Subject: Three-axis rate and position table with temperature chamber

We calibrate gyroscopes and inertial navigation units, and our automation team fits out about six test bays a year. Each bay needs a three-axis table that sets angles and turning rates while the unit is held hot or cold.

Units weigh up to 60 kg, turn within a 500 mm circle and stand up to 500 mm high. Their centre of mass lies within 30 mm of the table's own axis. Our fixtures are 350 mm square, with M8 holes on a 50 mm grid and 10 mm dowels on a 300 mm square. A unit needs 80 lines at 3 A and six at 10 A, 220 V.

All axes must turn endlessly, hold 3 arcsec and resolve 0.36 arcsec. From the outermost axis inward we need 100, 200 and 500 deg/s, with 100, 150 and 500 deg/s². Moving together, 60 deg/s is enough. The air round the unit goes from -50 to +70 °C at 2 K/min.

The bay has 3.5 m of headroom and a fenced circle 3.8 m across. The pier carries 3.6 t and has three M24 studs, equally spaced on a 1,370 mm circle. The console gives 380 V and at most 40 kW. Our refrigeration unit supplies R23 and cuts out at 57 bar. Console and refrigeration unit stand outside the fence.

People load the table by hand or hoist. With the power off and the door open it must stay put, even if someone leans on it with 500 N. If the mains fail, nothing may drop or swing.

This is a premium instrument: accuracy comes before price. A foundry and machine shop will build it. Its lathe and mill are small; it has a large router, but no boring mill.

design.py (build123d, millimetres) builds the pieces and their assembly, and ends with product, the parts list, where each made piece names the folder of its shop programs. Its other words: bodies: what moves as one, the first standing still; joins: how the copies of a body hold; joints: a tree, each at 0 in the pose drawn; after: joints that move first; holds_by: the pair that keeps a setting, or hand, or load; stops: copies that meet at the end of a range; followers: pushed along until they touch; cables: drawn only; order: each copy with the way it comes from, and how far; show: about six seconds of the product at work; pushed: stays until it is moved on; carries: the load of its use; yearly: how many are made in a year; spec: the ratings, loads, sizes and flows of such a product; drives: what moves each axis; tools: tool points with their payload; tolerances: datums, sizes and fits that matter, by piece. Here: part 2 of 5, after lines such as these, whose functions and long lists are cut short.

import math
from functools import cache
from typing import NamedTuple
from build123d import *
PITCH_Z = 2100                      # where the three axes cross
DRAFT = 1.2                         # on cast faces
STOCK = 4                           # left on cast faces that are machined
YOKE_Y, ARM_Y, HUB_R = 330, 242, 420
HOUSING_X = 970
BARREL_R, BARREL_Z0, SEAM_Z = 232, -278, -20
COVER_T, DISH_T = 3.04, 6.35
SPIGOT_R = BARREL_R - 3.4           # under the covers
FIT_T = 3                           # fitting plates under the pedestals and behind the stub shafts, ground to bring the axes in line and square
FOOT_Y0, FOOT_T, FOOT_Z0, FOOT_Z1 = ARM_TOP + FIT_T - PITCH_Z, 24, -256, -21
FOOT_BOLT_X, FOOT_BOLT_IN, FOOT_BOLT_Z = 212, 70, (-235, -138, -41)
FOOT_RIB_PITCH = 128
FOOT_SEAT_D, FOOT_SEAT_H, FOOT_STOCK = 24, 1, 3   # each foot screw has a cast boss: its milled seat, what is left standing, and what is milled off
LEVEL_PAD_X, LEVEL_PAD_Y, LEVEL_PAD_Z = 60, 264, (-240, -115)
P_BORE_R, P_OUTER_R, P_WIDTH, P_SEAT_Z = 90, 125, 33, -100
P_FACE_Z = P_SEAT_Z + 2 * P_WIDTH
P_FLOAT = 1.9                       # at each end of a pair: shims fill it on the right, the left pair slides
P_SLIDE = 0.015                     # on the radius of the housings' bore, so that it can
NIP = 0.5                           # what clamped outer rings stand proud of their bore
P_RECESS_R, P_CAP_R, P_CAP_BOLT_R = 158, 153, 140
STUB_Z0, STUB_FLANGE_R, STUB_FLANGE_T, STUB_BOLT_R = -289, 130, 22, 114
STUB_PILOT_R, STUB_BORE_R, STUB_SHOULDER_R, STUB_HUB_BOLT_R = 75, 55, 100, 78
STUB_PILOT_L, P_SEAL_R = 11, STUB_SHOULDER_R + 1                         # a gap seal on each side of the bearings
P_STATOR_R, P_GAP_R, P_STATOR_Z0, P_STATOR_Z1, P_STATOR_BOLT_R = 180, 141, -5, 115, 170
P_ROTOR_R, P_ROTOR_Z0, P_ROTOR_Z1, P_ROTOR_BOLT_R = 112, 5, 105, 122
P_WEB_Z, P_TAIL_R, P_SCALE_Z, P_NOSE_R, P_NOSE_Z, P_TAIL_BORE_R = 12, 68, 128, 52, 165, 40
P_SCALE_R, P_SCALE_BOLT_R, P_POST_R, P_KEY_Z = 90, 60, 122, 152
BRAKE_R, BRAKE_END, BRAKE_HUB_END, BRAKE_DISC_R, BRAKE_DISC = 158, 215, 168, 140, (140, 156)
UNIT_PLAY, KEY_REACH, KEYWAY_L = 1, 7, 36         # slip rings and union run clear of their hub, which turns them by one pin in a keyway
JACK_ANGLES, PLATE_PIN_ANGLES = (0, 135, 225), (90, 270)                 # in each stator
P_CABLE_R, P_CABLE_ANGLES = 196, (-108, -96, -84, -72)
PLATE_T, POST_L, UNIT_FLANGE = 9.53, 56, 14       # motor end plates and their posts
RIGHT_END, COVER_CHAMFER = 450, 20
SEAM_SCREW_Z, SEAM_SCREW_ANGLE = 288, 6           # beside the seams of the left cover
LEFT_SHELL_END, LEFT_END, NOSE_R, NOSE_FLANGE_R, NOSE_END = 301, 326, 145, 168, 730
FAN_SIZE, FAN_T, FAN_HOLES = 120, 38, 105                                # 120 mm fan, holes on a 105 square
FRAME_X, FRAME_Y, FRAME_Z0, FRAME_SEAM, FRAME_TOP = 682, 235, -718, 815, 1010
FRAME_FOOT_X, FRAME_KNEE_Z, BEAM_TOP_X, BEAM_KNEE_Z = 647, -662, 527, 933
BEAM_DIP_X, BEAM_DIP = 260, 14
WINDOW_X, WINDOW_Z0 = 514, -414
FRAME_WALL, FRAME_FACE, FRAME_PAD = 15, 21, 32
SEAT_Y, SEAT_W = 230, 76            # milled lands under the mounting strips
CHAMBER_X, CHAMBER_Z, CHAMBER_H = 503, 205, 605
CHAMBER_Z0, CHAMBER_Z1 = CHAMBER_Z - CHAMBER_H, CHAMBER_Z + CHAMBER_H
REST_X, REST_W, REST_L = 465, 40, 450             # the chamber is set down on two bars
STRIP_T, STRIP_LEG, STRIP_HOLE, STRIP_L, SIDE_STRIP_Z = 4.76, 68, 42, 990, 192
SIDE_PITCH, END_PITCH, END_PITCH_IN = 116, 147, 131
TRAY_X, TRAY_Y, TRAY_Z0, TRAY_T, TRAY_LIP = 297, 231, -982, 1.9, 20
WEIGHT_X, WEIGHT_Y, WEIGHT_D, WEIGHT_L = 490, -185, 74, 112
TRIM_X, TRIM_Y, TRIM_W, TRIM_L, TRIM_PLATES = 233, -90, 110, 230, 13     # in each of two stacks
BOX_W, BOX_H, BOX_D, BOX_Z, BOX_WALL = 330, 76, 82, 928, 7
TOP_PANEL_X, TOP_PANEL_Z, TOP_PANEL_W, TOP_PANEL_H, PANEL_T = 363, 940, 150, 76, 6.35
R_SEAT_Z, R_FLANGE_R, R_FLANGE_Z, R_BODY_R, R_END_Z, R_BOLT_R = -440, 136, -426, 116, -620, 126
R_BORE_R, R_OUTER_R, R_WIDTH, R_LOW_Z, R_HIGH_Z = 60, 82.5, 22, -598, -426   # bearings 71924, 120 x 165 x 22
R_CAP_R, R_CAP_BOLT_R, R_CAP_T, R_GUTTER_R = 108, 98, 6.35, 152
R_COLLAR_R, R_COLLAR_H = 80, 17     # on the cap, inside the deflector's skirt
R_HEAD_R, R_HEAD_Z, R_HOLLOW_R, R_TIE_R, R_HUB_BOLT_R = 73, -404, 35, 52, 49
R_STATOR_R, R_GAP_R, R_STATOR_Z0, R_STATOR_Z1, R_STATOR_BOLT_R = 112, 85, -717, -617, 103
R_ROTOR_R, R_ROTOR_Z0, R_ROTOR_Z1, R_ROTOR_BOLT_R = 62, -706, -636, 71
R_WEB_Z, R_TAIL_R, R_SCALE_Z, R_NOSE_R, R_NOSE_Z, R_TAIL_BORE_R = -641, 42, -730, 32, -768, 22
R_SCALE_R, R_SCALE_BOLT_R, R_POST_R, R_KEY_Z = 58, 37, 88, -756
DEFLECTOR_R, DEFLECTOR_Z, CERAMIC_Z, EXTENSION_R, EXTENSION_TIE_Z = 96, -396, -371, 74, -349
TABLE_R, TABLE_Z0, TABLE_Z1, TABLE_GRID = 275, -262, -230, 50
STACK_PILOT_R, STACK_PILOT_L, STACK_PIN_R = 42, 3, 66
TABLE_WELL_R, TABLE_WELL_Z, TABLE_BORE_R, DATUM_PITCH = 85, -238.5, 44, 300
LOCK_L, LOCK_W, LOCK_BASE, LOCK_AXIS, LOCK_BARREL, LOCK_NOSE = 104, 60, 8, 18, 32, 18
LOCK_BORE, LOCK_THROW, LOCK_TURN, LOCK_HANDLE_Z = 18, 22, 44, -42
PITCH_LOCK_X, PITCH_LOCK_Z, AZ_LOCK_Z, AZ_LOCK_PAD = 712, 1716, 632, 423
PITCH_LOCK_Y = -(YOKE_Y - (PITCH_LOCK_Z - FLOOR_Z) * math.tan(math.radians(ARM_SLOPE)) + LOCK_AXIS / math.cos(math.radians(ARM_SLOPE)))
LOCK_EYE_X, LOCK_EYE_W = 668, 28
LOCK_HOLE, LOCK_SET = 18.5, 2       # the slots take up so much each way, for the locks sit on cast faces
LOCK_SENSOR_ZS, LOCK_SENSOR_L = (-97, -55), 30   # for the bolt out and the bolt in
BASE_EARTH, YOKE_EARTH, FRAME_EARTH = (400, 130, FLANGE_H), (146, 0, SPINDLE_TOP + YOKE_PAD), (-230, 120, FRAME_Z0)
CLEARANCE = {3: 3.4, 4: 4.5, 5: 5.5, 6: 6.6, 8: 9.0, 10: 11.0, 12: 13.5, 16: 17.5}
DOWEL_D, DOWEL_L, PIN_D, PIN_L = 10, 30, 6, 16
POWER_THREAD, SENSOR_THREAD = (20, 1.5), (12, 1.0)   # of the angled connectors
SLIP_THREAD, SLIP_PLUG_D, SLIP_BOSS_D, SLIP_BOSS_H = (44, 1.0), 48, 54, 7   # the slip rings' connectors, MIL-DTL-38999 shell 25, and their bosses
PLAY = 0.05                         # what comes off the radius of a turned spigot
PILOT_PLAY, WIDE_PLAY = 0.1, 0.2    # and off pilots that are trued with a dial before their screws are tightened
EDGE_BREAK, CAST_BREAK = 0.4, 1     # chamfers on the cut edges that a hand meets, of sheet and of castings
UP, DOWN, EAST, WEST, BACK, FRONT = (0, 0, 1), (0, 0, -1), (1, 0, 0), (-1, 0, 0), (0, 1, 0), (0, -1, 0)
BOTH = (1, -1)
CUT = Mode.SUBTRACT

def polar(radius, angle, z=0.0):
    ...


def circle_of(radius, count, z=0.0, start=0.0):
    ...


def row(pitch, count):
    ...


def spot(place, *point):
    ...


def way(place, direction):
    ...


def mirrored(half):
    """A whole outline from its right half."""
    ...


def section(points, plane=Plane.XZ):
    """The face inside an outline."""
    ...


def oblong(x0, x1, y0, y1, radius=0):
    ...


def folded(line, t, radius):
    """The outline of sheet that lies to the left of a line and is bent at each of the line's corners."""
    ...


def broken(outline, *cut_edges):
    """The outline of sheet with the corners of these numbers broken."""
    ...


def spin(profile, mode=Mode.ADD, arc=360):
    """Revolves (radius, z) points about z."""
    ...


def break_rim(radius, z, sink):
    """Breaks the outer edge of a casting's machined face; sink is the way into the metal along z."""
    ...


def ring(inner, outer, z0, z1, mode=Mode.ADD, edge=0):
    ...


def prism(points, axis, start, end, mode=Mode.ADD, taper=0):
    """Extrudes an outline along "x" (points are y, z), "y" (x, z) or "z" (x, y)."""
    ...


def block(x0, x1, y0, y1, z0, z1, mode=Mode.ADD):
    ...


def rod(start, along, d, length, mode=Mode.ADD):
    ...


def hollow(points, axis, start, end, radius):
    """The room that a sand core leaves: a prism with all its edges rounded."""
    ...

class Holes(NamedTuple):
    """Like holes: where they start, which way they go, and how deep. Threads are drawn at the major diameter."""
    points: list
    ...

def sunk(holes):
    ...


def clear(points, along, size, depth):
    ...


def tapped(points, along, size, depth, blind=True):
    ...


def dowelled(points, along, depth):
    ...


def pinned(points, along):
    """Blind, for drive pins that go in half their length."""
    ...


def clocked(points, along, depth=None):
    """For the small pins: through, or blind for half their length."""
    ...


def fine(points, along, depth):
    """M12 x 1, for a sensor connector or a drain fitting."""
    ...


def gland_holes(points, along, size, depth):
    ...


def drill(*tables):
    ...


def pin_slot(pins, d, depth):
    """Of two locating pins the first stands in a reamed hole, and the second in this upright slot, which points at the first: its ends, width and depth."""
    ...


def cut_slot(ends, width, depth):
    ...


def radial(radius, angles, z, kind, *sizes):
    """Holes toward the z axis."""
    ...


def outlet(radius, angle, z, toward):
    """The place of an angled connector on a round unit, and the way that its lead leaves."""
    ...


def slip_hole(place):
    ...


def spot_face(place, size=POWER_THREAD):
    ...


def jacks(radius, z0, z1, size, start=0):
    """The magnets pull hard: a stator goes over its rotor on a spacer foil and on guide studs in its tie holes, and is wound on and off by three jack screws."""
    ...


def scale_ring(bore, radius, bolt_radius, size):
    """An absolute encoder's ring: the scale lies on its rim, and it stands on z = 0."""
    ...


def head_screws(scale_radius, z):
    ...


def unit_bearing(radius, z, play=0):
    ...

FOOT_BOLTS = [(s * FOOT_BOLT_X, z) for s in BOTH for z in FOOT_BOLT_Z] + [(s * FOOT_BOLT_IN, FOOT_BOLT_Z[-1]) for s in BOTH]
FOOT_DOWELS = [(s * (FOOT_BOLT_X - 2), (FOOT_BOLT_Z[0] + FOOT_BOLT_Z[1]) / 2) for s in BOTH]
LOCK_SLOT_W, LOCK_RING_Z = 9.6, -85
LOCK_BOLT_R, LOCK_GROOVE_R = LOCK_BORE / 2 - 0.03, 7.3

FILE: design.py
LOCK_GROOVES = [(LOCK_GROOVE_R, LOCK_RING_Z, 2.65), (6, -62, 24)]   # radius, middle, width: for the friction ring, and a neck over the second sensor
LOCK_BOLT = [(0, -LOCK_L), (LOCK_BOLT_R, -LOCK_L, -1), (LOCK_BOLT_R, LOCK_NOSE, -2.5), (0, LOCK_NOSE)]
LOCK_BOLT_HOLES = {"handle": tapped([(0, LOCK_BORE / 2, LOCK_HANDLE_Z)], FRONT, 6, LOCK_BORE, False)}


def make_lock_bolt():
    with BuildPart() as bolt:
        spin(LOCK_BOLT)
        for radius, z, width in LOCK_GROOVES:
            ring(radius, LOCK_BORE, z - width / 2, z + width / 2, CUT)
        drill(LOCK_BOLT_HOLES["handle"])
    return bolt.part


def make_lock_handle():
    with BuildPart() as handle:
        ring(0, 3, -6, 40)
        with Locations((0, 0, 44)):
            Sphere(8)
    return handle.part


def make_lock_sensor():
    """Its face lies on z = 0. One sees the bolt's tail only while the bolt is drawn right back; the other sees past the neck only once the bolt is 19 in."""
    with BuildPart() as sensor:
        ring(0, 4, 0, LOCK_SENSOR_L, edge=0.4)
    return sensor.part


def make_friction_ring():
    with BuildPart() as cord:
        Torus(LOCK_GROOVE_R + 0.85, 1)
    return cord.part


LOCK_EYE_H, LOCK_EYE_FOOT, LOCK_EYE_L, LOCK_EYE_SCREWS = -PITCH_LOCK_Y - FRAME_Y, 10, 62, row(46, 2)


def make_lock_eye():
    """Stands on y = 0; the bolt enters along z."""
    with BuildPart() as eye:
        prism(mirrored([(LOCK_EYE_L / 2, 0), (LOCK_EYE_L / 2, LOCK_EYE_FOOT), (15, LOCK_EYE_FOOT), (15, LOCK_EYE_H + 15, 12)]), "z", -LOCK_EYE_W / 2, LOCK_EYE_W / 2)
        rod((0, LOCK_EYE_H, -LOCK_EYE_W / 2), UP, LOCK_HOLE, LOCK_EYE_W, CUT)
        with BuildSketch(Plane.XZ):
            with Locations(*[(x, 0) for x in LOCK_EYE_SCREWS]):
                SlotCenterToCenter(2 * LOCK_SET, CLEARANCE[6])
        extrude(amount=-LOCK_EYE_FOOT, mode=CUT)
    return eye.part


# ================================================================ pitch axis
COVER_ANGLES = [22.5 + 45 * k for k in range(8)]
COVER_SCREW_Z, SEAM_R = SEAM_Z / 2, BARREL_R + 3
P_SHOULDER_Z, P_BOSS_Z = P_SEAT_Z - P_FLOAT, P_FACE_Z + P_FLOAT - NIP
FOOT_DUCT = oblong(-112, 112, FOOT_BOLT_Z[1] - 56, FOOT_BOLT_Z[1] + 56, 15)
FOOT_SEAT_Y = FOOT_Y0 + FOOT_T
HOUSING_VENTS = [polar(P_CABLE_R, a) for a in (30, 150, 210, 330)]
HOUSING_HOLES = {
    "vents": Holes(HOUSING_VENTS, DOWN, 8, 70),
    "inner vents": sunk(Holes([(x, y, BARREL_Z0) for x, y, _ in HOUSING_VENTS], UP, 8, 30)),
    "lifting": sunk(tapped([(x, LEVEL_PAD_Y, z) for x in row(70, 2) for z in (-185, -135)], FRONT, 10, 58, False)),
    "cables": Holes([polar(P_CABLE_R, a) for a in P_CABLE_ANGLES], DOWN, 20, 70),
    "stator": tapped(circle_of(P_STATOR_BOLT_R, 8, P_STATOR_Z0, 22.5), DOWN, 8, 23),
    "cap": tapped(circle_of(P_CAP_BOLT_R, 8, P_BOSS_Z), DOWN, 8, 19),
    "foot": clear([(x, FOOT_Y0, z) for x, z in FOOT_BOLTS], BACK, 12, FOOT_T),
    "dowels": dowelled([(x, FOOT_Y0, z) for x, z in FOOT_DOWELS], BACK, FOOT_T),
    **{f"cover {k}": h for k, h in enumerate(radial(SPIGOT_R, COVER_ANGLES, COVER_SCREW_Z, tapped, 5, 9))}}


def housing_body():
    """A barrel on a ribbed pedestal, with a pad for the spirit level on top; y is up."""
    foot_top, middle = FOOT_SEAT_Y - FOOT_SEAT_H, FOOT_BOLT_Z[1]
    with BuildPart() as body:
        spin([(0, BARREL_Z0), (BARREL_R, BARREL_Z0, 5), (BARREL_R, SEAM_Z - 14), (SEAM_R, SEAM_Z - 10), (SEAM_R, SEAM_Z), (SPIGOT_R + STOCK, SEAM_Z + 3), (SPIGOT_R + STOCK, 0), (0, 0)])
        block(-ARM_Y, ARM_Y, FOOT_Y0 - STOCK, foot_top, FOOT_Z0, FOOT_Z1)
        prism(oblong(-140, 140, middle - 78, middle + 78, 10), "y", foot_top, -100)
        for z in row(FOOT_BOLT_Z[1] - FOOT_BOLT_Z[0], 2):
            prism(oblong(-192, 192, middle + z - 11, middle + z + 11, 5), "y", foot_top, -100)
        for x in row(FOOT_RIB_PITCH, 3):
            prism(oblong(x - 12, x + 12, FOOT_Z0 + 8, FOOT_Z1 - 10, 5), "y", foot_top, -100)
        fillet([e for e in body.edges() if abs(e.center().Y - foot_top) < 0.01 and abs(e.center().X) < 200 and FOOT_Z0 + 1 < e.center().Z < FOOT_Z1 - 1], 4)
        with Locations(*[Plane((x, foot_top, z), z_dir=BACK) for x, z in FOOT_BOLTS]):
            Cone(FOOT_SEAT_D / 2 + FOOT_SEAT_H, FOOT_SEAT_D / 2 - FOOT_STOCK, FOOT_SEAT_H + FOOT_STOCK, align=(Align.CENTER, Align.CENTER, Align.MIN))
        prism(oblong(-LEVEL_PAD_X, LEVEL_PAD_X, *LEVEL_PAD_Z), "y", LEVEL_PAD_Y, 200, taper=-DRAFT)
    return body.part


def housing_core(prints=10):
    wall_r, boss_r, bore_r = BARREL_R - 21, P_RECESS_R - 3, P_SEAL_R - STOCK
    with BuildPart() as core:
        spin([(0, BARREL_Z0 - prints), (STUB_FLANGE_R + 8, BARREL_Z0 - prints), (STUB_FLANGE_R + 8, BARREL_Z0 + 20, 4), (wall_r, BARREL_Z0 + 20, 8), (wall_r, -54, 8), (boss_r, -54, 8),
              (boss_r, P_SEAT_Z - 20, 6), (bore_r, P_SEAT_Z - 20), (bore_r, P_SHOULDER_Z + STOCK), (P_OUTER_R - STOCK, P_SHOULDER_Z + STOCK), (P_OUTER_R - STOCK, P_BOSS_Z + STOCK),
              (boss_r, P_BOSS_Z + STOCK), (boss_r, prints), (0, prints)])
        prism(FOOT_DUCT, "y", FOOT_Y0 - prints, -165)
    return core.part


def make_pitch_housing():
    bore = P_OUTER_R + P_SLIDE
    with BuildPart() as housing:
        add(housing_body())
        add(housing_core(), mode=CUT)
        spin([(0, P_SEAT_Z - 21), (P_SEAL_R, P_SEAT_Z - 21), (P_SEAL_R, P_SHOULDER_Z), (bore, P_SHOULDER_Z), (bore, P_BOSS_Z - 1), (bore + 1, P_BOSS_Z), (P_RECESS_R, P_BOSS_Z),
              (P_RECESS_R, P_STATOR_Z0), (P_STATOR_R, P_STATOR_Z0), (P_STATOR_R, -1), (P_STATOR_R + 1, 0), (0, 0)], CUT)
        spin([(SPIGOT_R, SEAM_Z), (BARREL_R + 8, SEAM_Z), (BARREL_R + 8, 0), (SPIGOT_R - 1, 0), (SPIGOT_R, -1)], CUT)
        break_rim(SEAM_R, SEAM_Z, -1)
        block(-250, 250, FOOT_Y0 - STOCK, FOOT_Y0, BARREL_Z0, 0, CUT)
        chamfer(housing.faces().sort_by(Axis.Y)[0].outer_wire().edges(), CAST_BREAK)
        drill(Holes([(x, FOOT_SEAT_Y, z) for x, z in FOOT_BOLTS], BACK, FOOT_SEAT_D + 2 * FOOT_SEAT_H, FOOT_STOCK + 1))
        drill(*HOUSING_HOLES.values())
    return housing.part


def make_foot_plate():
    """Ground, to a wedge if need be, until an autocollimator finds both bores in line and square to the azimuth axis."""
    with BuildPart() as plate:
        prism(oblong(-ARM_Y, ARM_Y, FOOT_Z0, FOOT_Z1), "y", FOOT_Y0 - FIT_T, FOOT_Y0)
        chamfer(plate.faces().filter_by(Axis.Y).edges(), EDGE_BREAK)
        prism(FOOT_DUCT, "y", FOOT_Y0 - FIT_T, FOOT_Y0, CUT)
        drill(clear(HOUSING_HOLES["foot"].points, FRONT, 12, FIT_T), clear(HOUSING_HOLES["dowels"].points, FRONT, DOWEL_D, FIT_T))
    return plate.part


def race(bore, outer, width, inner):
    """One ring of an angular-contact bearing, standing on z = 0."""
    split = (bore + outer) / 2
    low, high, crown = width / 4, width * 0.75, split + 6
    with BuildPart() as steel:
        if inner:
            spin([(bore, 0, -1.5), (split - 3, 0), (split - 3, low), (crown, low), (crown, high), (split - 3, high), (split - 3, width), (bore, width, -1.5)])
        else:
            spin([(split + 3, 0), (outer, 0, -1.5), (outer, width, -1.5), (split + 3, width), (split + 3, high + PLAY), (crown + PLAY, high + PLAY), (crown + PLAY, low - PLAY), (split + 3, low - PLAY)])
    return steel.part


def make_pitch_bearing_inner():
    return race(P_BORE_R, P_OUTER_R, P_WIDTH, True)


def make_pitch_bearing_outer():
    return race(P_BORE_R, P_OUTER_R, P_WIDTH, False)


def flat_ring(inner, outer, t, *holes):
    with BuildPart() as plate:
        ring(inner, outer, 0, t)
        drill(*holes)
    return plate.part


def make_bearing_shim():
    return flat_ring(P_OUTER_R - 10, P_OUTER_R - 0.3, P_FLOAT)


def make_pitch_cap():
    return flat_ring(P_SEAL_R, P_CAP_R, PLATE_T, clear(circle_of(P_CAP_BOLT_R, 8), UP, 8, PLATE_T))


STUB_END = P_FACE_Z - 2             # short of the inner rings, so that the hub preloads them
STUB_SHAFT = [(STUB_BORE_R - 1, STUB_Z0 - STUB_PILOT_L, -1), (STUB_PILOT_R - PILOT_PLAY, STUB_Z0 - STUB_PILOT_L, -1), (STUB_PILOT_R - PILOT_PLAY, STUB_Z0), (STUB_FLANGE_R, STUB_Z0, -1), (STUB_FLANGE_R, STUB_Z0 + STUB_FLANGE_T, -1),
              (STUB_SHOULDER_R, STUB_Z0 + STUB_FLANGE_T, 3), (STUB_SHOULDER_R, P_SEAT_Z, -0.5), (P_BORE_R, P_SEAT_Z), (P_BORE_R, STUB_END, -1), (STUB_BORE_R, STUB_END, -1),
              (STUB_BORE_R, STUB_END - 12), (STUB_BORE_R - 1, STUB_END - 12)]
STUB_HOLES = {"flange": clear(circle_of(STUB_BOLT_R, 12, STUB_Z0, 15), UP, 12, STUB_FLANGE_T), "hub": tapped(circle_of(STUB_HUB_BOLT_R, 12, STUB_END), DOWN, 8, 20),
              "pins": pinned(circle_of(STUB_HUB_BOLT_R, 2, STUB_END, 15), DOWN)}


def turned(profile, *holes):
    with BuildPart() as piece:
        spin(profile)
        drill(*holes)
    return piece.part


def make_stub_shaft():
    return turned(STUB_SHAFT, *STUB_HOLES.values())


def make_flange_plate():
    """Ground, to a wedge if need be, until both journals run true to one line that is square to the roll axis."""
    return flat_ring(STUB_PILOT_R + 0.3, STUB_FLANGE_R, FIT_T, clear([(x, y, 0) for x, y, _ in STUB_HOLES["flange"].points], UP, 12, FIT_T))


PITCH_HUB = [(P_TAIL_BORE_R - 1, P_FACE_Z - 10, -1), (STUB_BORE_R - PLAY, P_FACE_Z - 10, -1), (STUB_BORE_R - PLAY, P_FACE_Z), (STUB_SHOULDER_R, P_FACE_Z, -0.5), (STUB_SHOULDER_R, -12, 2),
             (P_ROTOR_BOLT_R + 9, -12, -1), (P_ROTOR_BOLT_R + 9, P_ROTOR_Z0, -1), (P_ROTOR_R - PLAY, P_ROTOR_Z0), (P_ROTOR_R - PLAY, P_WEB_Z, -1), (P_TAIL_R, P_WEB_Z, 2), (P_TAIL_R, P_SCALE_Z, -0.5),
             (P_NOSE_R - PILOT_PLAY, P_SCALE_Z), (P_NOSE_R - PILOT_PLAY, P_NOSE_Z, -1), (P_TAIL_BORE_R, P_NOSE_Z, -1), (P_TAIL_BORE_R, P_NOSE_Z - 45), (P_TAIL_BORE_R - 1, P_NOSE_Z - 45)]
PITCH_HUB_HOLES = {
    "shaft": clear(circle_of(STUB_HUB_BOLT_R, 12, P_FACE_Z), UP, 8, P_WEB_Z - P_FACE_Z),
    "pins": dowelled(circle_of(STUB_HUB_BOLT_R, 2, P_FACE_Z, 15), UP, P_WEB_Z - P_FACE_Z),
    "rotor": tapped(circle_of(P_ROTOR_BOLT_R, 12, P_ROTOR_Z0, 15), DOWN, 6, 17, False),
    "scale": tapped(circle_of(P_SCALE_BOLT_R, 6, P_SCALE_Z), DOWN, 5, 12),
    "brake": tapped(circle_of(P_SCALE_BOLT_R, 6, P_SCALE_Z, 30), DOWN, 8, 23),
    "key": clocked([(P_NOSE_R, 0, P_KEY_Z)], WEST, P_NOSE_R - P_TAIL_BORE_R + 1)}


def make_pitch_hub():
    return turned(PITCH_HUB, *PITCH_HUB_HOLES.values())


def motor_ring(inner, outer, z0, z1, bolts, size, recess, *holes, plug_at=None):
    """A frameless motor's stator or rotor, with the step of its windings or magnets on the side of the air gap."""
    with BuildPart() as active:
        ring(inner, outer, z0, z1, edge=1)
        for z in (z0, z1 - 8):
            ring(*recess, z, z + 8, CUT)
        drill(clear([(x, y, z0) for x, y, _ in bolts.points], UP, size, z1 - z0), *holes)
        if plug_at is not None:
            spot_face(plug_at)
    return active.part


def plate_pins(radius, z):
    return [polar(radius, angle, z) for angle in PLATE_PIN_ANGLES]


P_JACKS, P_MOTOR_OUTLET = jacks(P_STATOR_BOLT_R, P_STATOR_Z0, P_STATOR_Z1, 8), outlet(P_STATOR_R - 2, P_CABLE_ANGLES[1], 85, DOWN)


def make_pitch_stator():
    return motor_ring(P_GAP_R + 0.5, P_STATOR_R - PILOT_PLAY, P_STATOR_Z0, P_STATOR_Z1, HOUSING_HOLES["stator"], 8, (0, P_RECESS_R),
                      P_JACKS, clocked(plate_pins(P_STATOR_BOLT_R, P_STATOR_Z1), DOWN), plug_at=P_MOTOR_OUTLET)


def make_pitch_rotor():
    return motor_ring(P_ROTOR_R, P_GAP_R - 0.5, P_ROTOR_Z0, P_ROTOR_Z1, PITCH_HUB_HOLES["rotor"], 6, (P_ROTOR_BOLT_R + 10, P_STATOR_R))


def end_plate_holes(stator_radius, size, post_radius, scale_radius):
    return {"stator": clear(circle_of(stator_radius, 8, 0, 22.5), UP, size, PLATE_T), "pin": clocked(plate_pins(stator_radius, 0)[:1], UP, PLATE_T),
            "posts": tapped(circle_of(post_radius, 4, PLATE_T, 45), DOWN, 8, PLATE_T, False),
            "heads": tapped([(s * x, y, z) for s in BOTH for x, y, z in head_screws(scale_radius, PLATE_T)], DOWN, 3, PLATE_T, False)}


def end_plate(inner, outer, holes, slot):
    with BuildPart() as plate:
        ring(inner, outer, 0, PLATE_T)
        drill(*holes.values())
        cut_slot(*slot)
    return plate.part


PITCH_PLATE_HOLES = end_plate_holes(P_STATOR_BOLT_R, 8, P_POST_R, P_SCALE_R)
PITCH_PLATE_SLOT = pin_slot(plate_pins(P_STATOR_BOLT_R, 0), PIN_D, PLATE_T)


def make_pitch_plate():
    return end_plate(P_TAIL_R + 4, P_STATOR_R, PITCH_PLATE_HOLES, PITCH_PLATE_SLOT)


POST = [(4.5, 0), (9.525, 0), (9.525, POST_L), (4.5, POST_L)]


def make_post():
    return turned(POST)


def make_pitch_scale():
    return scale_ring(P_NOSE_R, P_SCALE_R, P_SCALE_BOLT_R, 5)


PITCH_PLATE_Z = P_STATOR_Z1 + PLATE_T
BRAKE_OUTLET = outlet(BRAKE_R - 1, P_CABLE_ANGLES[2], BRAKE_END - 18, DOWN)
BRAKE_THREADS = tapped(circle_of(P_POST_R, 4, BRAKE_END, 45), DOWN, 8, 20)


def make_brake_case():
    """Springs clamp the disc whenever the coil is dead."""
    with BuildPart() as case:
        ring(P_TAIL_R + 3, P_STATOR_R, P_STATOR_Z1, PITCH_PLATE_Z)
        ring(P_TAIL_R + 3, BRAKE_R, P_STATOR_Z1, BRAKE_END, edge=2)
        ring(0, BRAKE_DISC_R + 3, BRAKE_DISC[0] - PLAY, BRAKE_DISC[1] + PLAY, CUT)
        drill(clear(circle_of(P_STATOR_BOLT_R, 8, P_STATOR_Z1, 22.5), UP, 8, PLATE_T), clocked(plate_pins(P_STATOR_BOLT_R, P_STATOR_Z1)[:1], UP, PLATE_T), BRAKE_THREADS)
        cut_slot(*pin_slot(plate_pins(P_STATOR_BOLT_R, P_STATOR_Z1), PIN_D, PLATE_T))
        spot_face(BRAKE_OUTLET, SENSOR_THREAD)
    return case.part


def make_brake_hub():
    with BuildPart() as hub:
        ring(P_NOSE_R, P_TAIL_R + 2, P_SCALE_Z, BRAKE_HUB_END, edge=0.5)
        ring(P_NOSE_R, BRAKE_DISC_R, *BRAKE_DISC)
        drill(clear(PITCH_HUB_HOLES["brake"].points, UP, 8, BRAKE_HUB_END - P_SCALE_Z))
    return hub.part


def unit_stator(post_radius, radius, length, hub_bore, *outlets):
    """The case of a slip ring or rotary union: its flange stands at z = 0."""
    bore = hub_bore - UNIT_PLAY + 0.05
    with BuildPart() as case:
        spin([(bore, 0), (post_radius + 11, 0, -1), (post_radius + 11, UNIT_FLANGE, -1), (radius, UNIT_FLANGE), (radius, length, -3), (0, length), (0, length - 15), (bore, length - 15)])
        unit_bearing(hub_bore - UNIT_PLAY, UNIT_FLANGE, PLAY)
        for place in outlets:
            rod(spot(place, 0, 0, 0), way(place, DOWN), SLIP_BOSS_D, 2 * SLIP_BOSS_H)
        drill(clear(circle_of(post_radius, 4, 0, 45), UP, 8, UNIT_FLANGE), *map(slip_hole, outlets))
    return case.part


def unit_rotor(length, hub_bore, reach=POST_L):
    """It runs in its case's bearings alone, and the hub's pin slides in its keyway."""
    with BuildPart() as rotor:
        spin([(0, -reach), (hub_bore - UNIT_PLAY, -reach, -1), (hub_bore - UNIT_PLAY, length - 15.05), (0, length - 15.05)])
        unit_bearing(hub_bore - UNIT_PLAY, UNIT_FLANGE)
        block(hub_bore - KEY_REACH - 1.5, hub_bore, -PIN_D / 2 - PLAY, PIN_D / 2 + PLAY, -reach, KEYWAY_L - reach, CUT)
    return rotor.part


P_SLIP_R, P_SLIP_L, UNION_R, UNION_L = 98, 470, 70, 200
P_SLIP_OUTLETS = [outlet(P_SLIP_R + SLIP_BOSS_H, angle, 90, DOWN) for angle in P_CABLE_ANGLES[::3]]


def make_pitch_slip_stator():
    return unit_stator(P_POST_R, P_SLIP_R, P_SLIP_L, P_TAIL_BORE_R, *P_SLIP_OUTLETS)


def make_pitch_slip_rotor():
    return unit_rotor(P_SLIP_L, P_TAIL_BORE_R)


def make_union_stator():
    return unit_stator(P_POST_R, UNION_R, UNION_L, P_TAIL_BORE_R)


def make_union_rotor():
    return unit_rotor(UNION_L, P_TAIL_BORE_R, BRAKE_END - PITCH_PLATE_Z)


# Spun covers: the outside as a line from the closed end, which lies on z = 0.
SPIN_BEND = 7
RIGHT_COVER = [(0, 0), (BARREL_R - COVER_CHAMFER, 0), (BARREL_R, COVER_CHAMFER), (BARREL_R, RIGHT_END - SEAM_Z)]
DISH_R = BARREL_R - COVER_T - 0.05
LEFT_DISH = [(NOSE_R - 5, 0), (DISH_R - 24, 0), (DISH_R, 24), (DISH_R, 52)]
NOSE_L = NOSE_END - LEFT_END
NOSE_COVER = [(FAN_SIZE / 2 - 2, 0), (NOSE_R, 0), (NOSE_R, NOSE_L - COVER_T), (NOSE_FLANGE_R, NOSE_L - COVER_T)]
NOSE_BOLT_R = NOSE_FLANGE_R - 7
FAN_SCREWS = [(x, y, 0) for x in row(FAN_HOLES, 2) for y in row(FAN_HOLES, 2)]
RIGHT_COVER_HOLES = radial(BARREL_R, COVER_ANGLES, RIGHT_END - COVER_SCREW_Z, clear, 5, COVER_T + 0.5)
SEAM_ANGLES = (SEAM_SCREW_ANGLE, 180 - SEAM_SCREW_ANGLE)
LEFT_DISH_HOLES = [tapped(circle_of(NOSE_BOLT_R, 6), UP, 5, DISH_T, False),
                   *radial(DISH_R, [s * angle for s in BOTH for angle in SEAM_ANGLES], LEFT_END - SEAM_SCREW_Z, tapped, 4, DISH_T + 0.5, False)]
NOSE_COVER_HOLES = [clear(circle_of(NOSE_BOLT_R, 6, NOSE_L), DOWN, 5, COVER_T + 0.5), clear(FAN_SCREWS, UP, 4, COVER_T)]
SHELL_GAP = 0.2                     # half of the seam between the two shells, in degrees


def make_right_cover():
    return turned(folded(RIGHT_COVER, COVER_T, SPIN_BEND), *RIGHT_COVER_HOLES)


def make_left_dish():
    return turned(folded(LEFT_DISH, DISH_T, SPIN_BEND), *LEFT_DISH_HOLES)


def make_nose_cover():
    return turned(broken(folded(NOSE_COVER, COVER_T, SPIN_BEND), len(NOSE_COVER) - 1, len(NOSE_COVER)), *NOSE_COVER_HOLES)


def make_left_shell():
    with BuildPart() as shell:
        revolve(Rot(0, 0, SHELL_GAP) * section(oblong(BARREL_R - COVER_T, BARREL_R, SEAM_Z, LEFT_SHELL_END)), Axis.Z, 180 - 2 * SHELL_GAP)
        chamfer(shell.faces().sort_by(SortBy.AREA)[-1].edges(), EDGE_BREAK)
        drill(*radial(BARREL_R, COVER_ANGLES[:4], COVER_SCREW_Z, clear, 5, COVER_T + 0.5), *radial(BARREL_R, SEAM_ANGLES, SEAM_SCREW_Z, clear, 4, COVER_T + 0.5))
    return shell.part


FAN_THREADS = tapped(FAN_SCREWS, UP, 4, 12, False)


def make_cover_fan():
    with BuildPart() as fan:
        prism(oblong(-FAN_SIZE / 2, FAN_SIZE / 2, -FAN_SIZE / 2, FAN_SIZE / 2, 6), "z", 0, FAN_T)
        ring(24, FAN_SIZE / 2 - 2.5, 0, FAN_T, CUT)
        with BuildPart() as blade:
            prism([(-14, 4), (-12, 4), (14, 32), (12, 32)], "x", 18, FAN_SIZE / 2 - 1)
        with PolarLocations(0, 7):
            add(blade.part)
        drill(FAN_THREADS)
    return fan.part


def make_fan_guard():
    with BuildPart() as guard:
        for radius in range(11, 60, 8):
            ring(radius - 0.8, radius + 0.8, 0, 1.6)
        with Locations(Pos(0, 0, 0.8) * Rot(0, 0, 45), Pos(0, 0, 0.8) * Rot(0, 0, -45)):
            Box(FAN_HOLES * math.sqrt(2), 2, 1.6)
        for p in FAN_SCREWS:
            rod(p, UP, 9, 1.6)
        drill(clear(FAN_SCREWS, UP, 4, 1.6))
    return guard.part


# ================================================================ frame
STUB_SEAT_X = HOUSING_X + STUB_Z0 - FIT_T
BEAM_BOLTS = [(s * x, y) for s in BOTH for x in (564, 640) for y in row(300, 2)]
BEAM_DOWELS = [(s * 602, s * 165) for s in BOTH]
BEAM_PAD_Z = FRAME_SEAM + 26
BEAM_DUCT = (572, 624, -100, 100)
SIDE_SCREWS, SIDE_SCREWS_IN = row(SIDE_PITCH, 9), row(SIDE_PITCH, 8)
END_SCREWS, END_SCREWS_IN = row(END_PITCH, 7), row(END_PITCH_IN, 8)
SEAT_T = FRAME_FACE - (FRAME_Y - SEAT_Y)
TRAY_SCREWS = [(s * (TRAY_X + TRAY_LIP - 7), y) for s in BOTH for y in row(200, 3)]
CLEAT_W, CLEAT_H, CLEAT_L = 19.05, 25.4, 570
CLEAT_Y, CLEAT_BOLTS, CLEAT_SCREWS = TRAY_Y - TRAY_T - CLEAT_W / 2, row(300, 2), row(275, 3)
TRIM_BOLTS = row(150, 2)
HOSE_X, HOSE_Z = 630, (240, 160)

GUTTER_DRAINS, GUTTER_T, SPOUT_X = circle_of(R_GUTTER_R - 8, 2, R_SEAT_Z, 45), 22, 400   # tubes lead the water out beside the drive box
LOCK_EYE = Location(Plane((LOCK_EYE_X, -FRAME_Y, PITCH_LOCK_Z - PITCH_Z), x_dir=DOWN, z_dir=WEST))
FRAME_HOLES = {
    **{f"strips {s}": tapped([(t * (CHAMBER_X + STRIP_HOLE), s * SEAT_Y, SIDE_STRIP_Z + z) for t in BOTH for z in SIDE_SCREWS] + [(x, s * SEAT_Y, CHAMBER_Z0 - STRIP_HOLE) for x in END_SCREWS],
                             (0, -s, 0), 10, SEAT_T + 2, False) for s in BOTH},
    **{f"shaft {s}": tapped([(s * STUB_SEAT_X, y, z) for y, z, _ in STUB_HOLES["flange"].points], (-s, 0, 0), 12, FRAME_PAD, False) for s in BOTH},
    "beam": tapped([(x, y, FRAME_SEAM) for x, y in BEAM_BOLTS], DOWN, 12, FRAME_PAD, False),
    "dowels": dowelled([(x, y, FRAME_SEAM) for x, y in BEAM_DOWELS], DOWN, FRAME_PAD),
    "roll": tapped(circle_of(R_BOLT_R, 8, R_SEAT_Z, 22.5), DOWN, 8, GUTTER_T, False),
    "drains": fine(GUTTER_DRAINS, DOWN, GUTTER_T),
    "spouts": Holes([(math.copysign(SPOUT_X, x), y, FRAME_Z0) for x, y, _ in GUTTER_DRAINS], UP, 8.5, FRAME_FACE),
    "earth": tapped([FRAME_EARTH], UP, 6, 12),
    "tray": tapped([(x, y, FRAME_Z0) for x, y in TRAY_SCREWS], UP, 5, 12),
    "cleats": tapped([(x, s * CLEAT_Y, FRAME_Z0) for s in BOTH for x in CLEAT_BOLTS], UP, 5, 12),
    "weights": tapped([(s * WEIGHT_X, WEIGHT_Y, FRAME_Z0) for s in BOTH], UP, 12, FRAME_FACE, False),
    "trim": tapped([(s * TRIM_X, TRIM_Y + y, FRAME_Z0) for s in BOTH for y in TRIM_BOLTS], UP, 12, FRAME_FACE, False),
    "lock eye": tapped([spot(LOCK_EYE, x, 0, 0) for x in LOCK_EYE_SCREWS], BACK, 6, 13),
    "hoses": gland_holes([(HOSE_X, FRAME_Y, z) for z in HOSE_Z], FRONT, 25, FRAME_FACE)}
LEG_WINDOWS = [(0, 100), (500, 90)]    # height and radius of the core holes in each leg's inner wall


FRAME_OUTLINE = mirrored([(FRAME_FOOT_X, FRAME_Z0 - STOCK), (FRAME_FOOT_X, FRAME_Z0), (FRAME_X, FRAME_KNEE_Z), (FRAME_X, FRAME_SEAM + STOCK), (WINDOW_X, FRAME_SEAM + STOCK), (WINDOW_X, WINDOW_Z0)])


def frame_body():
    """The frame as cast, still solid. Cheek cores form its flat sides."""
    with BuildPart() as body:
        prism(FRAME_OUTLINE, "y", -FRAME_Y, FRAME_Y)
    return body.part


def frame_core(prints=10):
    w, y = FRAME_WALL, FRAME_Y - FRAME_FACE
    floor = FRAME_Z0 + FRAME_FACE
    with BuildPart() as core:
        add(hollow(mirrored([(FRAME_FOOT_X - 8, floor), (FRAME_X - w, FRAME_KNEE_Z + 8), (FRAME_X - w, FRAME_SEAM - FRAME_PAD), (WINDOW_X + w, FRAME_SEAM - FRAME_PAD), (WINDOW_X + w, WINDOW_Z0 - w)]), "y", -y, y, 8))
        spin([(0, R_SEAT_Z - GUTTER_T), (R_GUTTER_R + 6, R_SEAT_Z - GUTTER_T), (R_GUTTER_R + 30, WINDOW_Z0), (0, WINDOW_Z0)], CUT)
        ring(0, R_BODY_R - STOCK, R_SEAT_Z - 30, WINDOW_Z0)
        ring(0, R_GUTTER_R - STOCK, R_SEAT_Z + STOCK, WINDOW_Z0 + prints)
        ring(0, 170, FRAME_Z0 - prints, floor + 10)
        for s in BOTH:
            prism([(s * (STUB_SEAT_X - FRAME_PAD + back), t * (STUB_FLANGE_R + 8 + 2 * back)) for t, back in ((-1, 30), (-1, 0), (1, 0), (1, 30))], "y", -FRAME_Y, FRAME_Y, CUT)
            rod((s * 600, 0, 0), (s, 0, 0), 2 * (STUB_PILOT_R - STOCK), FRAME_X - 600 + prints)
            for z, radius in LEG_WINDOWS:
                rod((s * 560, 0, z), (-s, 0, 0), 2 * radius, 560 - WINDOW_X + prints)
            prism(oblong(s * BEAM_DUCT[0], s * BEAM_DUCT[1], *BEAM_DUCT[2:], 15), "z", FRAME_SEAM - 2 * FRAME_PAD, FRAME_SEAM + prints)
            rod((s * 350, 0, WINDOW_Z0 - 40), UP, 160, 40 + prints)
    return core.part


SIDE_SEAT = (SIDE_STRIP_Z - STRIP_L / 2 - 8, SIDE_STRIP_Z + STRIP_L / 2 + 8)
SEAT_CORNER = 10
FRAME_LANDS = [*[(*sorted((s * (WINDOW_X - 20), s * (CHAMBER_X + SEAT_W))), *SIDE_SEAT) for s in BOTH], (-CHAMBER_X, CHAMBER_X, CHAMBER_Z0 - SEAT_W, CHAMBER_Z0)]


def land(s, x0, x1, z0, z1):
    """A milled seat for a mounting strip in the back (s is 1) or the front, with its rim broken."""
    c = CAST_BREAK
    prism(oblong(x0, x1, z0, z1, SEAT_CORNER), "y", s * SEAT_Y, s * FRAME_Y, CUT)
    prism(oblong(x0 - c, x1 + c, z0 - c, z1 + c, SEAT_CORNER + c), "y", s * FRAME_Y, s * (FRAME_Y - c), CUT, taper=45)


def make_frame():
    with BuildPart() as frame:
        add(frame_body())
        add(frame_core(), mode=CUT)
        block(-700, 700, -250, 250, FRAME_Z0 - 20, FRAME_Z0, CUT)
        block(-700, 700, -250, 250, FRAME_SEAM, FRAME_SEAM + 20, CUT)
        spin([(0, R_SEAT_Z - 30), (R_BODY_R, R_SEAT_Z - 30), (R_BODY_R, R_SEAT_Z - 1), (R_BODY_R + 1, R_SEAT_Z), (R_GUTTER_R, R_SEAT_Z), (R_GUTTER_R, WINDOW_Z0 + 10), (0, WINDOW_Z0 + 10)], CUT)
        for s in BOTH:
            rod((s * STUB_SEAT_X, 0, 0), (s, 0, 0), 2 * STUB_FLANGE_R + 6, 20, CUT)
            rod((s * STUB_SEAT_X, 0, 0), (-s, 0, 0), 2 * STUB_PILOT_R, FRAME_PAD + 1, CUT)
            with Locations(Plane((s * STUB_SEAT_X, 0, 0), z_dir=(-s, 0, 0))):
                Cone(STUB_PILOT_R + 1, STUB_PILOT_R, 1, align=(Align.CENTER, Align.CENTER, Align.MIN), mode=CUT)
            for bounds in FRAME_LANDS:
                land(s, *bounds)
            prism([(s * (FRAME_Y - CAST_BREAK), FRAME_Z0), (s * FRAME_Y, FRAME_Z0), (s * FRAME_Y, FRAME_Z0 + CAST_BREAK)], "x", -FRAME_X, FRAME_X, CUT)
        drill(*FRAME_HOLES.values())
    return frame.part


def make_chamber_rest():
    with BuildPart() as bar:
        block(-REST_W / 2, REST_W / 2, -REST_L / 2, REST_L / 2, 0, CHAMBER_Z0 - WINDOW_Z0)
    return bar.part


BEAM_SLOPE = math.degrees(math.atan2(FRAME_TOP - BEAM_KNEE_Z, FRAME_X - BEAM_TOP_X))
LID_W, LID_L = 150, 410             # lids over the wells for the beam's screws
LIDS = [Rot(0, 0, turn) * Location(((FRAME_X + BEAM_TOP_X) / 2, 0, (FRAME_TOP + BEAM_KNEE_Z) / 2), (0, BEAM_SLOPE, 0)) * Pos(0, 0, -1) for turn in (0, 180)]
LID_SCREWS = [(x, y, 0) for x in row(90, 2) for y in row(LID_L - 28, 2)]
BOX_BOLTS = [(x, z) for x in row(BOX_W - 50, 2) for z in row(34, 2)]
BOX_DUCT_X = -110
TOP_PANEL_SCREWS = [(x, z) for x in row(TOP_PANEL_W - 14, 2) for z in row(TOP_PANEL_H - 14, 2)]
TOP_SOCKETS = row(40, 3)
REAR_DUCTS = row(60, 4)
BEAM_HOLES = {
    **{f"strips {s}": tapped([(x, s * SEAT_Y, CHAMBER_Z1 + STRIP_HOLE) for x in END_SCREWS], (0, -s, 0), 10, SEAT_T + 2, False) for s in BOTH},
    "frame": clear([(x, y, FRAME_SEAM) for x, y in BEAM_BOLTS], UP, 12, BEAM_PAD_Z - FRAME_SEAM),
    "dowel": dowelled(FRAME_HOLES["dowels"].points[:1], UP, BEAM_PAD_Z - FRAME_SEAM),
    "box": tapped([(x, -FRAME_Y, BOX_Z + z) for x, z in BOX_BOLTS], BACK, 5, 12),
    "box duct": Holes([(BOX_DUCT_X, -FRAME_Y, BOX_Z)], BACK, 25, FRAME_FACE),
    "panel": tapped([(TOP_PANEL_X + x, -FRAME_Y, TOP_PANEL_Z + z) for x, z in TOP_PANEL_SCREWS], BACK, 5, 12),
    "sockets": Holes([(TOP_PANEL_X + x, -FRAME_Y, TOP_PANEL_Z) for x in TOP_SOCKETS], BACK, 25, FRAME_FACE),
    "power glands": gland_holes([(x, FRAME_Y, BOX_Z) for x in REAR_DUCTS[::2]], FRONT, 20, FRAME_FACE),
    "sensor glands": gland_holes([(x, FRAME_Y, BOX_Z) for x in REAR_DUCTS[1::2]], FRONT, 12, FRAME_FACE),
    **{f"lid {k}": tapped([spot(lid, *p) for p in LID_SCREWS], way(lid, DOWN), 4, 8) for k, lid in enumerate(LIDS)}}
BEAM_SLOT = pin_slot(FRAME_HOLES["dowels"].points, DOWEL_D, DOWEL_L / 2)


BEAM_OUTLINE = mirrored([(FRAME_X, FRAME_SEAM - STOCK), (FRAME_X, BEAM_KNEE_Z), (BEAM_TOP_X, FRAME_TOP), (BEAM_DIP_X, FRAME_TOP), (BEAM_DIP_X - 4, FRAME_TOP - BEAM_DIP)])


def beam_body():
    with BuildPart() as body:
        prism(BEAM_OUTLINE, "y", -FRAME_Y, FRAME_Y)
    return body.part


def beam_core(prints=10):
    w, y = FRAME_WALL - 2, FRAME_Y - FRAME_FACE
    with BuildPart() as well:
        prism(oblong(-LID_W / 2 - 2, LID_W / 2 + 2, -LID_L / 2 - 2, LID_L / 2 + 2, 10), "z", 0, prints)
    with BuildPart() as core:
        add(hollow(mirrored([(480, FRAME_SEAM + FRAME_WALL), (530, BEAM_PAD_Z), (FRAME_X - w, BEAM_PAD_Z), (FRAME_X - w, BEAM_KNEE_Z - 12), (BEAM_TOP_X - 4, FRAME_TOP - 18),
                             (BEAM_DIP_X + 60, FRAME_TOP - 18), (BEAM_DIP_X + 10, FRAME_TOP - BEAM_DIP - w)]), "y", -y, y, 8))
        for s, lid in zip(BOTH, LIDS):
            add(lid * well.part)
            prism(oblong(s * 541, s * 657, -175, 175, 12), "z", BEAM_PAD_Z + 30, BEAM_KNEE_Z + 20)
            with Locations(lid * Pos(0, 0, -15)):
                Box(126, 350, 40)
            prism(oblong(s * BEAM_DUCT[0], s * BEAM_DUCT[1], *BEAM_DUCT[2:], 15), "z", FRAME_SEAM - prints, BEAM_PAD_Z + 10)
            rod((s * 200, 0, FRAME_SEAM + 30), DOWN, 200, 30 + prints)
    return core.part


def make_top_beam():
    with BuildPart() as beam:
        add(beam_body())
        add(beam_core(), mode=CUT)
        block(-700, 700, -250, 250, FRAME_SEAM - 20, FRAME_SEAM, CUT)
        for s in BOTH:
            prism(oblong(-WINDOW_X, WINDOW_X, FRAME_SEAM - 20, CHAMBER_Z1 + SEAT_W - 4, SEAT_CORNER), "y", s * SEAT_Y, s * FRAME_Y, CUT)
        drill(*BEAM_HOLES.values())
        cut_slot(*BEAM_SLOT)
    return beam.part


def make_well_lid():
    with BuildPart() as lid:
        prism(oblong(-LID_W / 2, LID_W / 2, -LID_L / 2, LID_L / 2, 8), "z", 0, TRAY_T)
        chamfer(lid.faces().filter_by(Axis.Z).edges(), EDGE_BREAK)
        drill(clear(LID_SCREWS, UP, 4, TRAY_T))
    return lid.part


TRAY_BEND = 2.5
TRAY_LINE = mirrored([(-TRAY_X - TRAY_LIP, FRAME_Z0 - TRAY_T), (-TRAY_X, FRAME_Z0 - TRAY_T), (-TRAY_X, TRAY_Z0)])


def make_tray():
    """The box under the frame, round the roll encoder and slip ring."""
    back = TRAY_BEND + TRAY_T
    top = FRAME_Z0 - TRAY_T
    with BuildPart() as tray:
        prism(folded(TRAY_LINE, TRAY_T, TRAY_BEND), "y", TRAY_T - TRAY_Y, TRAY_Y - TRAY_T)
        drill(clear([(x, y, top) for x, y in TRAY_SCREWS], UP, 5, TRAY_T))
        with BuildSketch(Plane.XY.offset(TRAY_Z0)):   # vent slots
            with GridLocations(150, 22, 2, 9):
                SlotOverall(130, 8)
        extrude(amount=back, mode=CUT)
    return tray.part


def make_tray_wall():
    with BuildPart() as wall:
        corner = TRAY_BEND + TRAY_T
        prism([(-TRAY_X, TRAY_Z0, corner), (TRAY_X, TRAY_Z0, corner), (TRAY_X, FRAME_Z0), (-TRAY_X, FRAME_Z0)], "y", -TRAY_Y, TRAY_T - TRAY_Y)
        chamfer(wall.edges().group_by(Axis.Y)[0], EDGE_BREAK)
        drill(clear([(x, -TRAY_Y, FRAME_Z0 - CLEAT_H / 2) for x in CLEAT_SCREWS], BACK, 4, TRAY_T))
    return wall.part


CLEAT_HOLES = {"frame": clear([(x, 0, -CLEAT_H / 2) for x in CLEAT_BOLTS], UP, 5, CLEAT_H), "wall": tapped([(x, -CLEAT_W / 2, 0) for x in CLEAT_SCREWS], BACK, 4, 10)}


def make_cleat():
    with BuildPart() as cleat:
        Box(CLEAT_L, CLEAT_W, CLEAT_H)
        drill(*CLEAT_HOLES.values())
    return cleat.part


WEIGHT_SEAT = 82
WEIGHT = [(6.75, 0), (WEIGHT_D / 2, 0, -1), (WEIGHT_D / 2, WEIGHT_L, -1.5), (10, WEIGHT_L, -0.5), (10, WEIGHT_SEAT), (6.75, WEIGHT_SEAT)]


def make_balance_weight():
    return turned(WEIGHT)


def make_trim_plate():
    """Stacked in the drive box until the frame rests at any angle; the chamber makes it top-heavy."""
    with BuildPart() as plate:
        prism(oblong(-TRIM_W / 2, TRIM_W / 2, -TRIM_L / 2, TRIM_L / 2, 8), "z", 0, PLATE_T)
        drill(clear([(0, y, 0) for y in TRIM_BOLTS], UP, 12, PLATE_T))
    return plate.part


# ================================================================ roll axis and table
R_TOP_Z = R_FLANGE_Z - NIP
ROLL_HOUSING = [(R_OUTER_R - 7, R_STATOR_Z1, -0.5), (R_STATOR_R, R_STATOR_Z1), (R_STATOR_R, R_END_Z, -0.5), (R_BODY_R - PILOT_PLAY, R_END_Z, -1), (R_BODY_R - PILOT_PLAY, R_SEAT_Z), (R_FLANGE_R, R_SEAT_Z, -1),
                (R_FLANGE_R, R_TOP_Z, -1), (R_OUTER_R, R_TOP_Z, -1), (R_OUTER_R, R_LOW_Z), (R_OUTER_R - 7, R_LOW_Z)]
ROLL_HOUSING_HOLES = {
    "flange": clear(circle_of(R_BOLT_R, 8, R_TOP_Z, 22.5), DOWN, 8, R_TOP_Z - R_SEAT_Z),
    "cap": tapped(circle_of(R_CAP_BOLT_R, 6, R_TOP_Z), DOWN, 5, 12),
    "stator": tapped(circle_of(R_STATOR_BOLT_R, 8, R_STATOR_Z1, 22.5), UP, 6, 14)}


def make_roll_housing():
    return turned(ROLL_HOUSING, *ROLL_HOUSING_HOLES.values())


def make_roll_bearing_inner():
    return race(R_BORE_R, R_OUTER_R, R_WIDTH, True)


def make_roll_bearing_outer():
    return race(R_BORE_R, R_OUTER_R, R_WIDTH, False)


SPACER_L = R_HIGH_Z - R_LOW_Z - 2 * R_WIDTH
INNER_SPACER = oblong(R_BORE_R + 0.05, R_BORE_R + 7, 0, SPACER_L, -1)
OUTER_SPACER = oblong(R_OUTER_R - 7, R_OUTER_R - 0.05, 0, SPACER_L, -1)


def make_inner_spacer():
    return turned(INNER_SPACER)


def make_outer_spacer():
    return turned(OUTER_SPACER)


ROLL_CAP = [(R_OUTER_R - 7, 0, -0.5), (R_CAP_R, 0, -0.5), (R_CAP_R, R_CAP_T, -0.5), (R_COLLAR_R, R_CAP_T, 1), (R_COLLAR_R, R_COLLAR_H, -0.5), (R_OUTER_R - 7, R_COLLAR_H, -1)]
ROLL_CAP_HOLES = {"screws": clear(circle_of(R_CAP_BOLT_R, 6), UP, 5, R_CAP_T)}


def make_roll_cap():
    """Its collar keeps what drips off the deflector out of the bearings, and it is bedded in silicone sealant."""
    return turned(ROLL_CAP, *ROLL_CAP_HOLES.values())


ROLL_SPINDLE = [(R_HOLLOW_R, R_LOW_Z + 2, -1), (R_BORE_R, R_LOW_Z + 2, -1), (R_BORE_R, R_HIGH_Z), (R_BORE_R + 7, R_HIGH_Z), (R_BORE_R + 7, R_HIGH_Z + 8), (R_HEAD_R - PLAY, R_HIGH_Z + 8, -1),
                (R_HEAD_R - PLAY, R_HEAD_Z, -1), (R_HOLLOW_R - 1, R_HEAD_Z, -1), (R_HOLLOW_R - 1, R_LOW_Z + 14), (R_HOLLOW_R, R_LOW_Z + 14)]


def stack_pin(z, turn=0):
    """One pin clocks each joint from the spindle up to the table."""
    return polar(STACK_PIN_R, 45 + turn, z)


ROLL_SPINDLE_HOLES = {"ties": tapped(circle_of(R_TIE_R, 8, R_HEAD_Z), DOWN, 8, 18), "hub": tapped(circle_of(R_HUB_BOLT_R, 8, R_LOW_Z + 2), UP, 6, 18),
                      "pins": pinned(circle_of(R_HUB_BOLT_R, 2, R_LOW_Z + 2, 22.5), UP), "stack": clocked([stack_pin(R_HEAD_Z)], DOWN)}


def make_roll_spindle():
    return turned(ROLL_SPINDLE, *ROLL_SPINDLE_HOLES.values())


ROLL_HUB = [(R_TAIL_BORE_R, R_NOSE_Z, -1), (R_NOSE_R - PILOT_PLAY, R_NOSE_Z, -1), (R_NOSE_R - PILOT_PLAY, R_SCALE_Z), (R_TAIL_R, R_SCALE_Z, -0.5), (R_TAIL_R, R_WEB_Z, 1), (R_ROTOR_R - PLAY, R_WEB_Z, -1),
            (R_ROTOR_R - PLAY, R_ROTOR_Z1), (R_ROTOR_BOLT_R + 7, R_ROTOR_Z1, -0.5), (R_ROTOR_BOLT_R + 7, R_ROTOR_Z1 + 12, -1), (R_BORE_R + 7, R_ROTOR_Z1 + 12), (R_BORE_R + 7, R_LOW_Z, -0.5),
            (R_HOLLOW_R - PLAY, R_LOW_Z), (R_HOLLOW_R - PLAY, R_LOW_Z + 10, -1), (R_TAIL_BORE_R - 1, R_LOW_Z + 10, -1), (R_TAIL_BORE_R - 1, R_NOSE_Z + 45), (R_TAIL_BORE_R, R_NOSE_Z + 45)]
ROLL_HUB_HOLES = {
    "spindle": clear(circle_of(R_HUB_BOLT_R, 8, R_LOW_Z), DOWN, 6, R_LOW_Z - R_WEB_Z),
    "pins": dowelled(circle_of(R_HUB_BOLT_R, 2, R_LOW_Z, 22.5), DOWN, R_LOW_Z - R_WEB_Z),
    "rotor": tapped(circle_of(R_ROTOR_BOLT_R + 1, 8, R_ROTOR_Z1, 22.5), UP, 5, 12, False),
    "scale": tapped(circle_of(R_SCALE_BOLT_R, 6, R_SCALE_Z), UP, 4, 9),
    "key": clocked([(-R_NOSE_R, 0, R_KEY_Z)], EAST, R_NOSE_R - R_TAIL_BORE_R + 1)}


def make_roll_hub():
    return turned(ROLL_HUB, *ROLL_HUB_HOLES.values())


R_JACKS, R_MOTOR_OUTLET = jacks(R_STATOR_BOLT_R, R_STATOR_Z0, R_STATOR_Z1, 6), outlet(R_STATOR_R - 2, 180, R_STATOR_Z0 + 22, UP)


def make_roll_stator():
    return motor_ring(R_GAP_R + 0.4, R_STATOR_R - PLAY, R_STATOR_Z0, R_STATOR_Z1, ROLL_HOUSING_HOLES["stator"], 6, (0, R_GAP_R + 10),
                      R_JACKS, clocked(plate_pins(R_STATOR_BOLT_R, R_STATOR_Z0), UP), plug_at=R_MOTOR_OUTLET)


def make_roll_rotor():
    return motor_ring(R_ROTOR_R, R_GAP_R - 0.4, R_ROTOR_Z0, R_ROTOR_Z1, ROLL_HUB_HOLES["rotor"], 5, (R_ROTOR_BOLT_R + 8, R_STATOR_R))


ROLL_PLATE_HOLES = end_plate_holes(R_STATOR_BOLT_R, 6, R_POST_R, R_SCALE_R)
ROLL_PLATE_SLOT = pin_slot(plate_pins(R_STATOR_BOLT_R, 0), PIN_D, PLATE_T)


def make_roll_plate():
    return end_plate(R_TAIL_R + 4, R_STATOR_R + 2, ROLL_PLATE_HOLES, ROLL_PLATE_SLOT)


def make_roll_scale():
    return scale_ring(R_NOSE_R, R_SCALE_R, R_SCALE_BOLT_R, 4)


R_SLIP_R, R_SLIP_L = 72, 180
R_SLIP_OUTLET = outlet(R_SLIP_R + SLIP_BOSS_H, 0, 120, DOWN)


def make_roll_slip_stator():
    return unit_stator(R_POST_R, R_SLIP_R, R_SLIP_L, R_TAIL_BORE_R, R_SLIP_OUTLET)


def make_roll_slip_rotor():
    return unit_rotor(R_SLIP_L, R_TAIL_BORE_R)


STACK_SPIGOT_R, SHAFT_HEATER_Z = STACK_PILOT_R - PLAY, DEFLECTOR_Z + STACK_PILOT_L
DEFLECTOR = [(R_HOLLOW_R - 5, R_HEAD_Z), (R_HEAD_R, R_HEAD_Z), (R_HEAD_R, R_HEAD_Z - 3, -0.5), (DEFLECTOR_R - 5, R_HEAD_Z - 3), (DEFLECTOR_R - 5, R_HEAD_Z - 8), (DEFLECTOR_R, R_HEAD_Z - 8, -0.5),
             (DEFLECTOR_R, R_HEAD_Z + 1), (EXTENSION_R + 1, DEFLECTOR_Z), (STACK_SPIGOT_R, DEFLECTOR_Z), (STACK_SPIGOT_R, SHAFT_HEATER_Z, -0.5), (R_HOLLOW_R - 5, SHAFT_HEATER_Z, -0.5)]
DEFLECTOR_HOLES = {"ties": clear(circle_of(R_TIE_R, 8, DEFLECTOR_Z), DOWN, 8, DEFLECTOR_Z - R_HEAD_Z),
                   "stack": clocked([stack_pin(DEFLECTOR_Z, turn) for turn in (0, 180)], DOWN, DEFLECTOR_Z - R_HEAD_Z)}


def make_deflector():
    """Throws the condensate clear of the bearings, toward the frame's drained gutter."""
    return turned(DEFLECTOR, *DEFLECTOR_HOLES.values())


def make_shaft_heater():
    return flat_ring(R_HOLLOW_R - 3, R_HOLLOW_R + 6, 3)


def make_ceramic_ring():
    """The spigots of deflector and extension enter its ground bore from either end."""
    height = CERAMIC_Z - DEFLECTOR_Z
    return flat_ring(STACK_PILOT_R, EXTENSION_R, height, clear(circle_of(R_TIE_R, 8), UP, 8, height), clocked([stack_pin(0, turn) for turn in (0, 180)], UP, height))


TABLE_BOLT_R, TABLE_BOLT_Z = 60, TABLE_WELL_Z - 9
EXTENSION = [(R_HOLLOW_R, CERAMIC_Z - STACK_PILOT_L, -1), (STACK_SPIGOT_R, CERAMIC_Z - STACK_PILOT_L, -0.5), (STACK_SPIGOT_R, CERAMIC_Z), (EXTENSION_R, CERAMIC_Z, -1),
             (EXTENSION_R, TABLE_Z0, -1), (TABLE_BORE_R - PILOT_PLAY, TABLE_Z0), (TABLE_BORE_R - PILOT_PLAY, TABLE_Z0 + 5, -1), (R_HOLLOW_R, TABLE_Z0 + 5, -1)]
EXTENSION_HOLES = {
    "ties": clear(circle_of(R_TIE_R, 8, CERAMIC_Z), UP, 8, EXTENSION_TIE_Z - CERAMIC_Z + 1),
    "heads": Holes(circle_of(R_TIE_R, 8, TABLE_Z0), DOWN, 14, TABLE_Z0 - EXTENSION_TIE_Z),
    "table": tapped(circle_of(TABLE_BOLT_R, 8, TABLE_Z0, 22.5), DOWN, 8, 19),
    "lower pin": clocked([stack_pin(CERAMIC_Z)], UP), "upper pin": clocked([stack_pin(TABLE_Z0)], DOWN)}
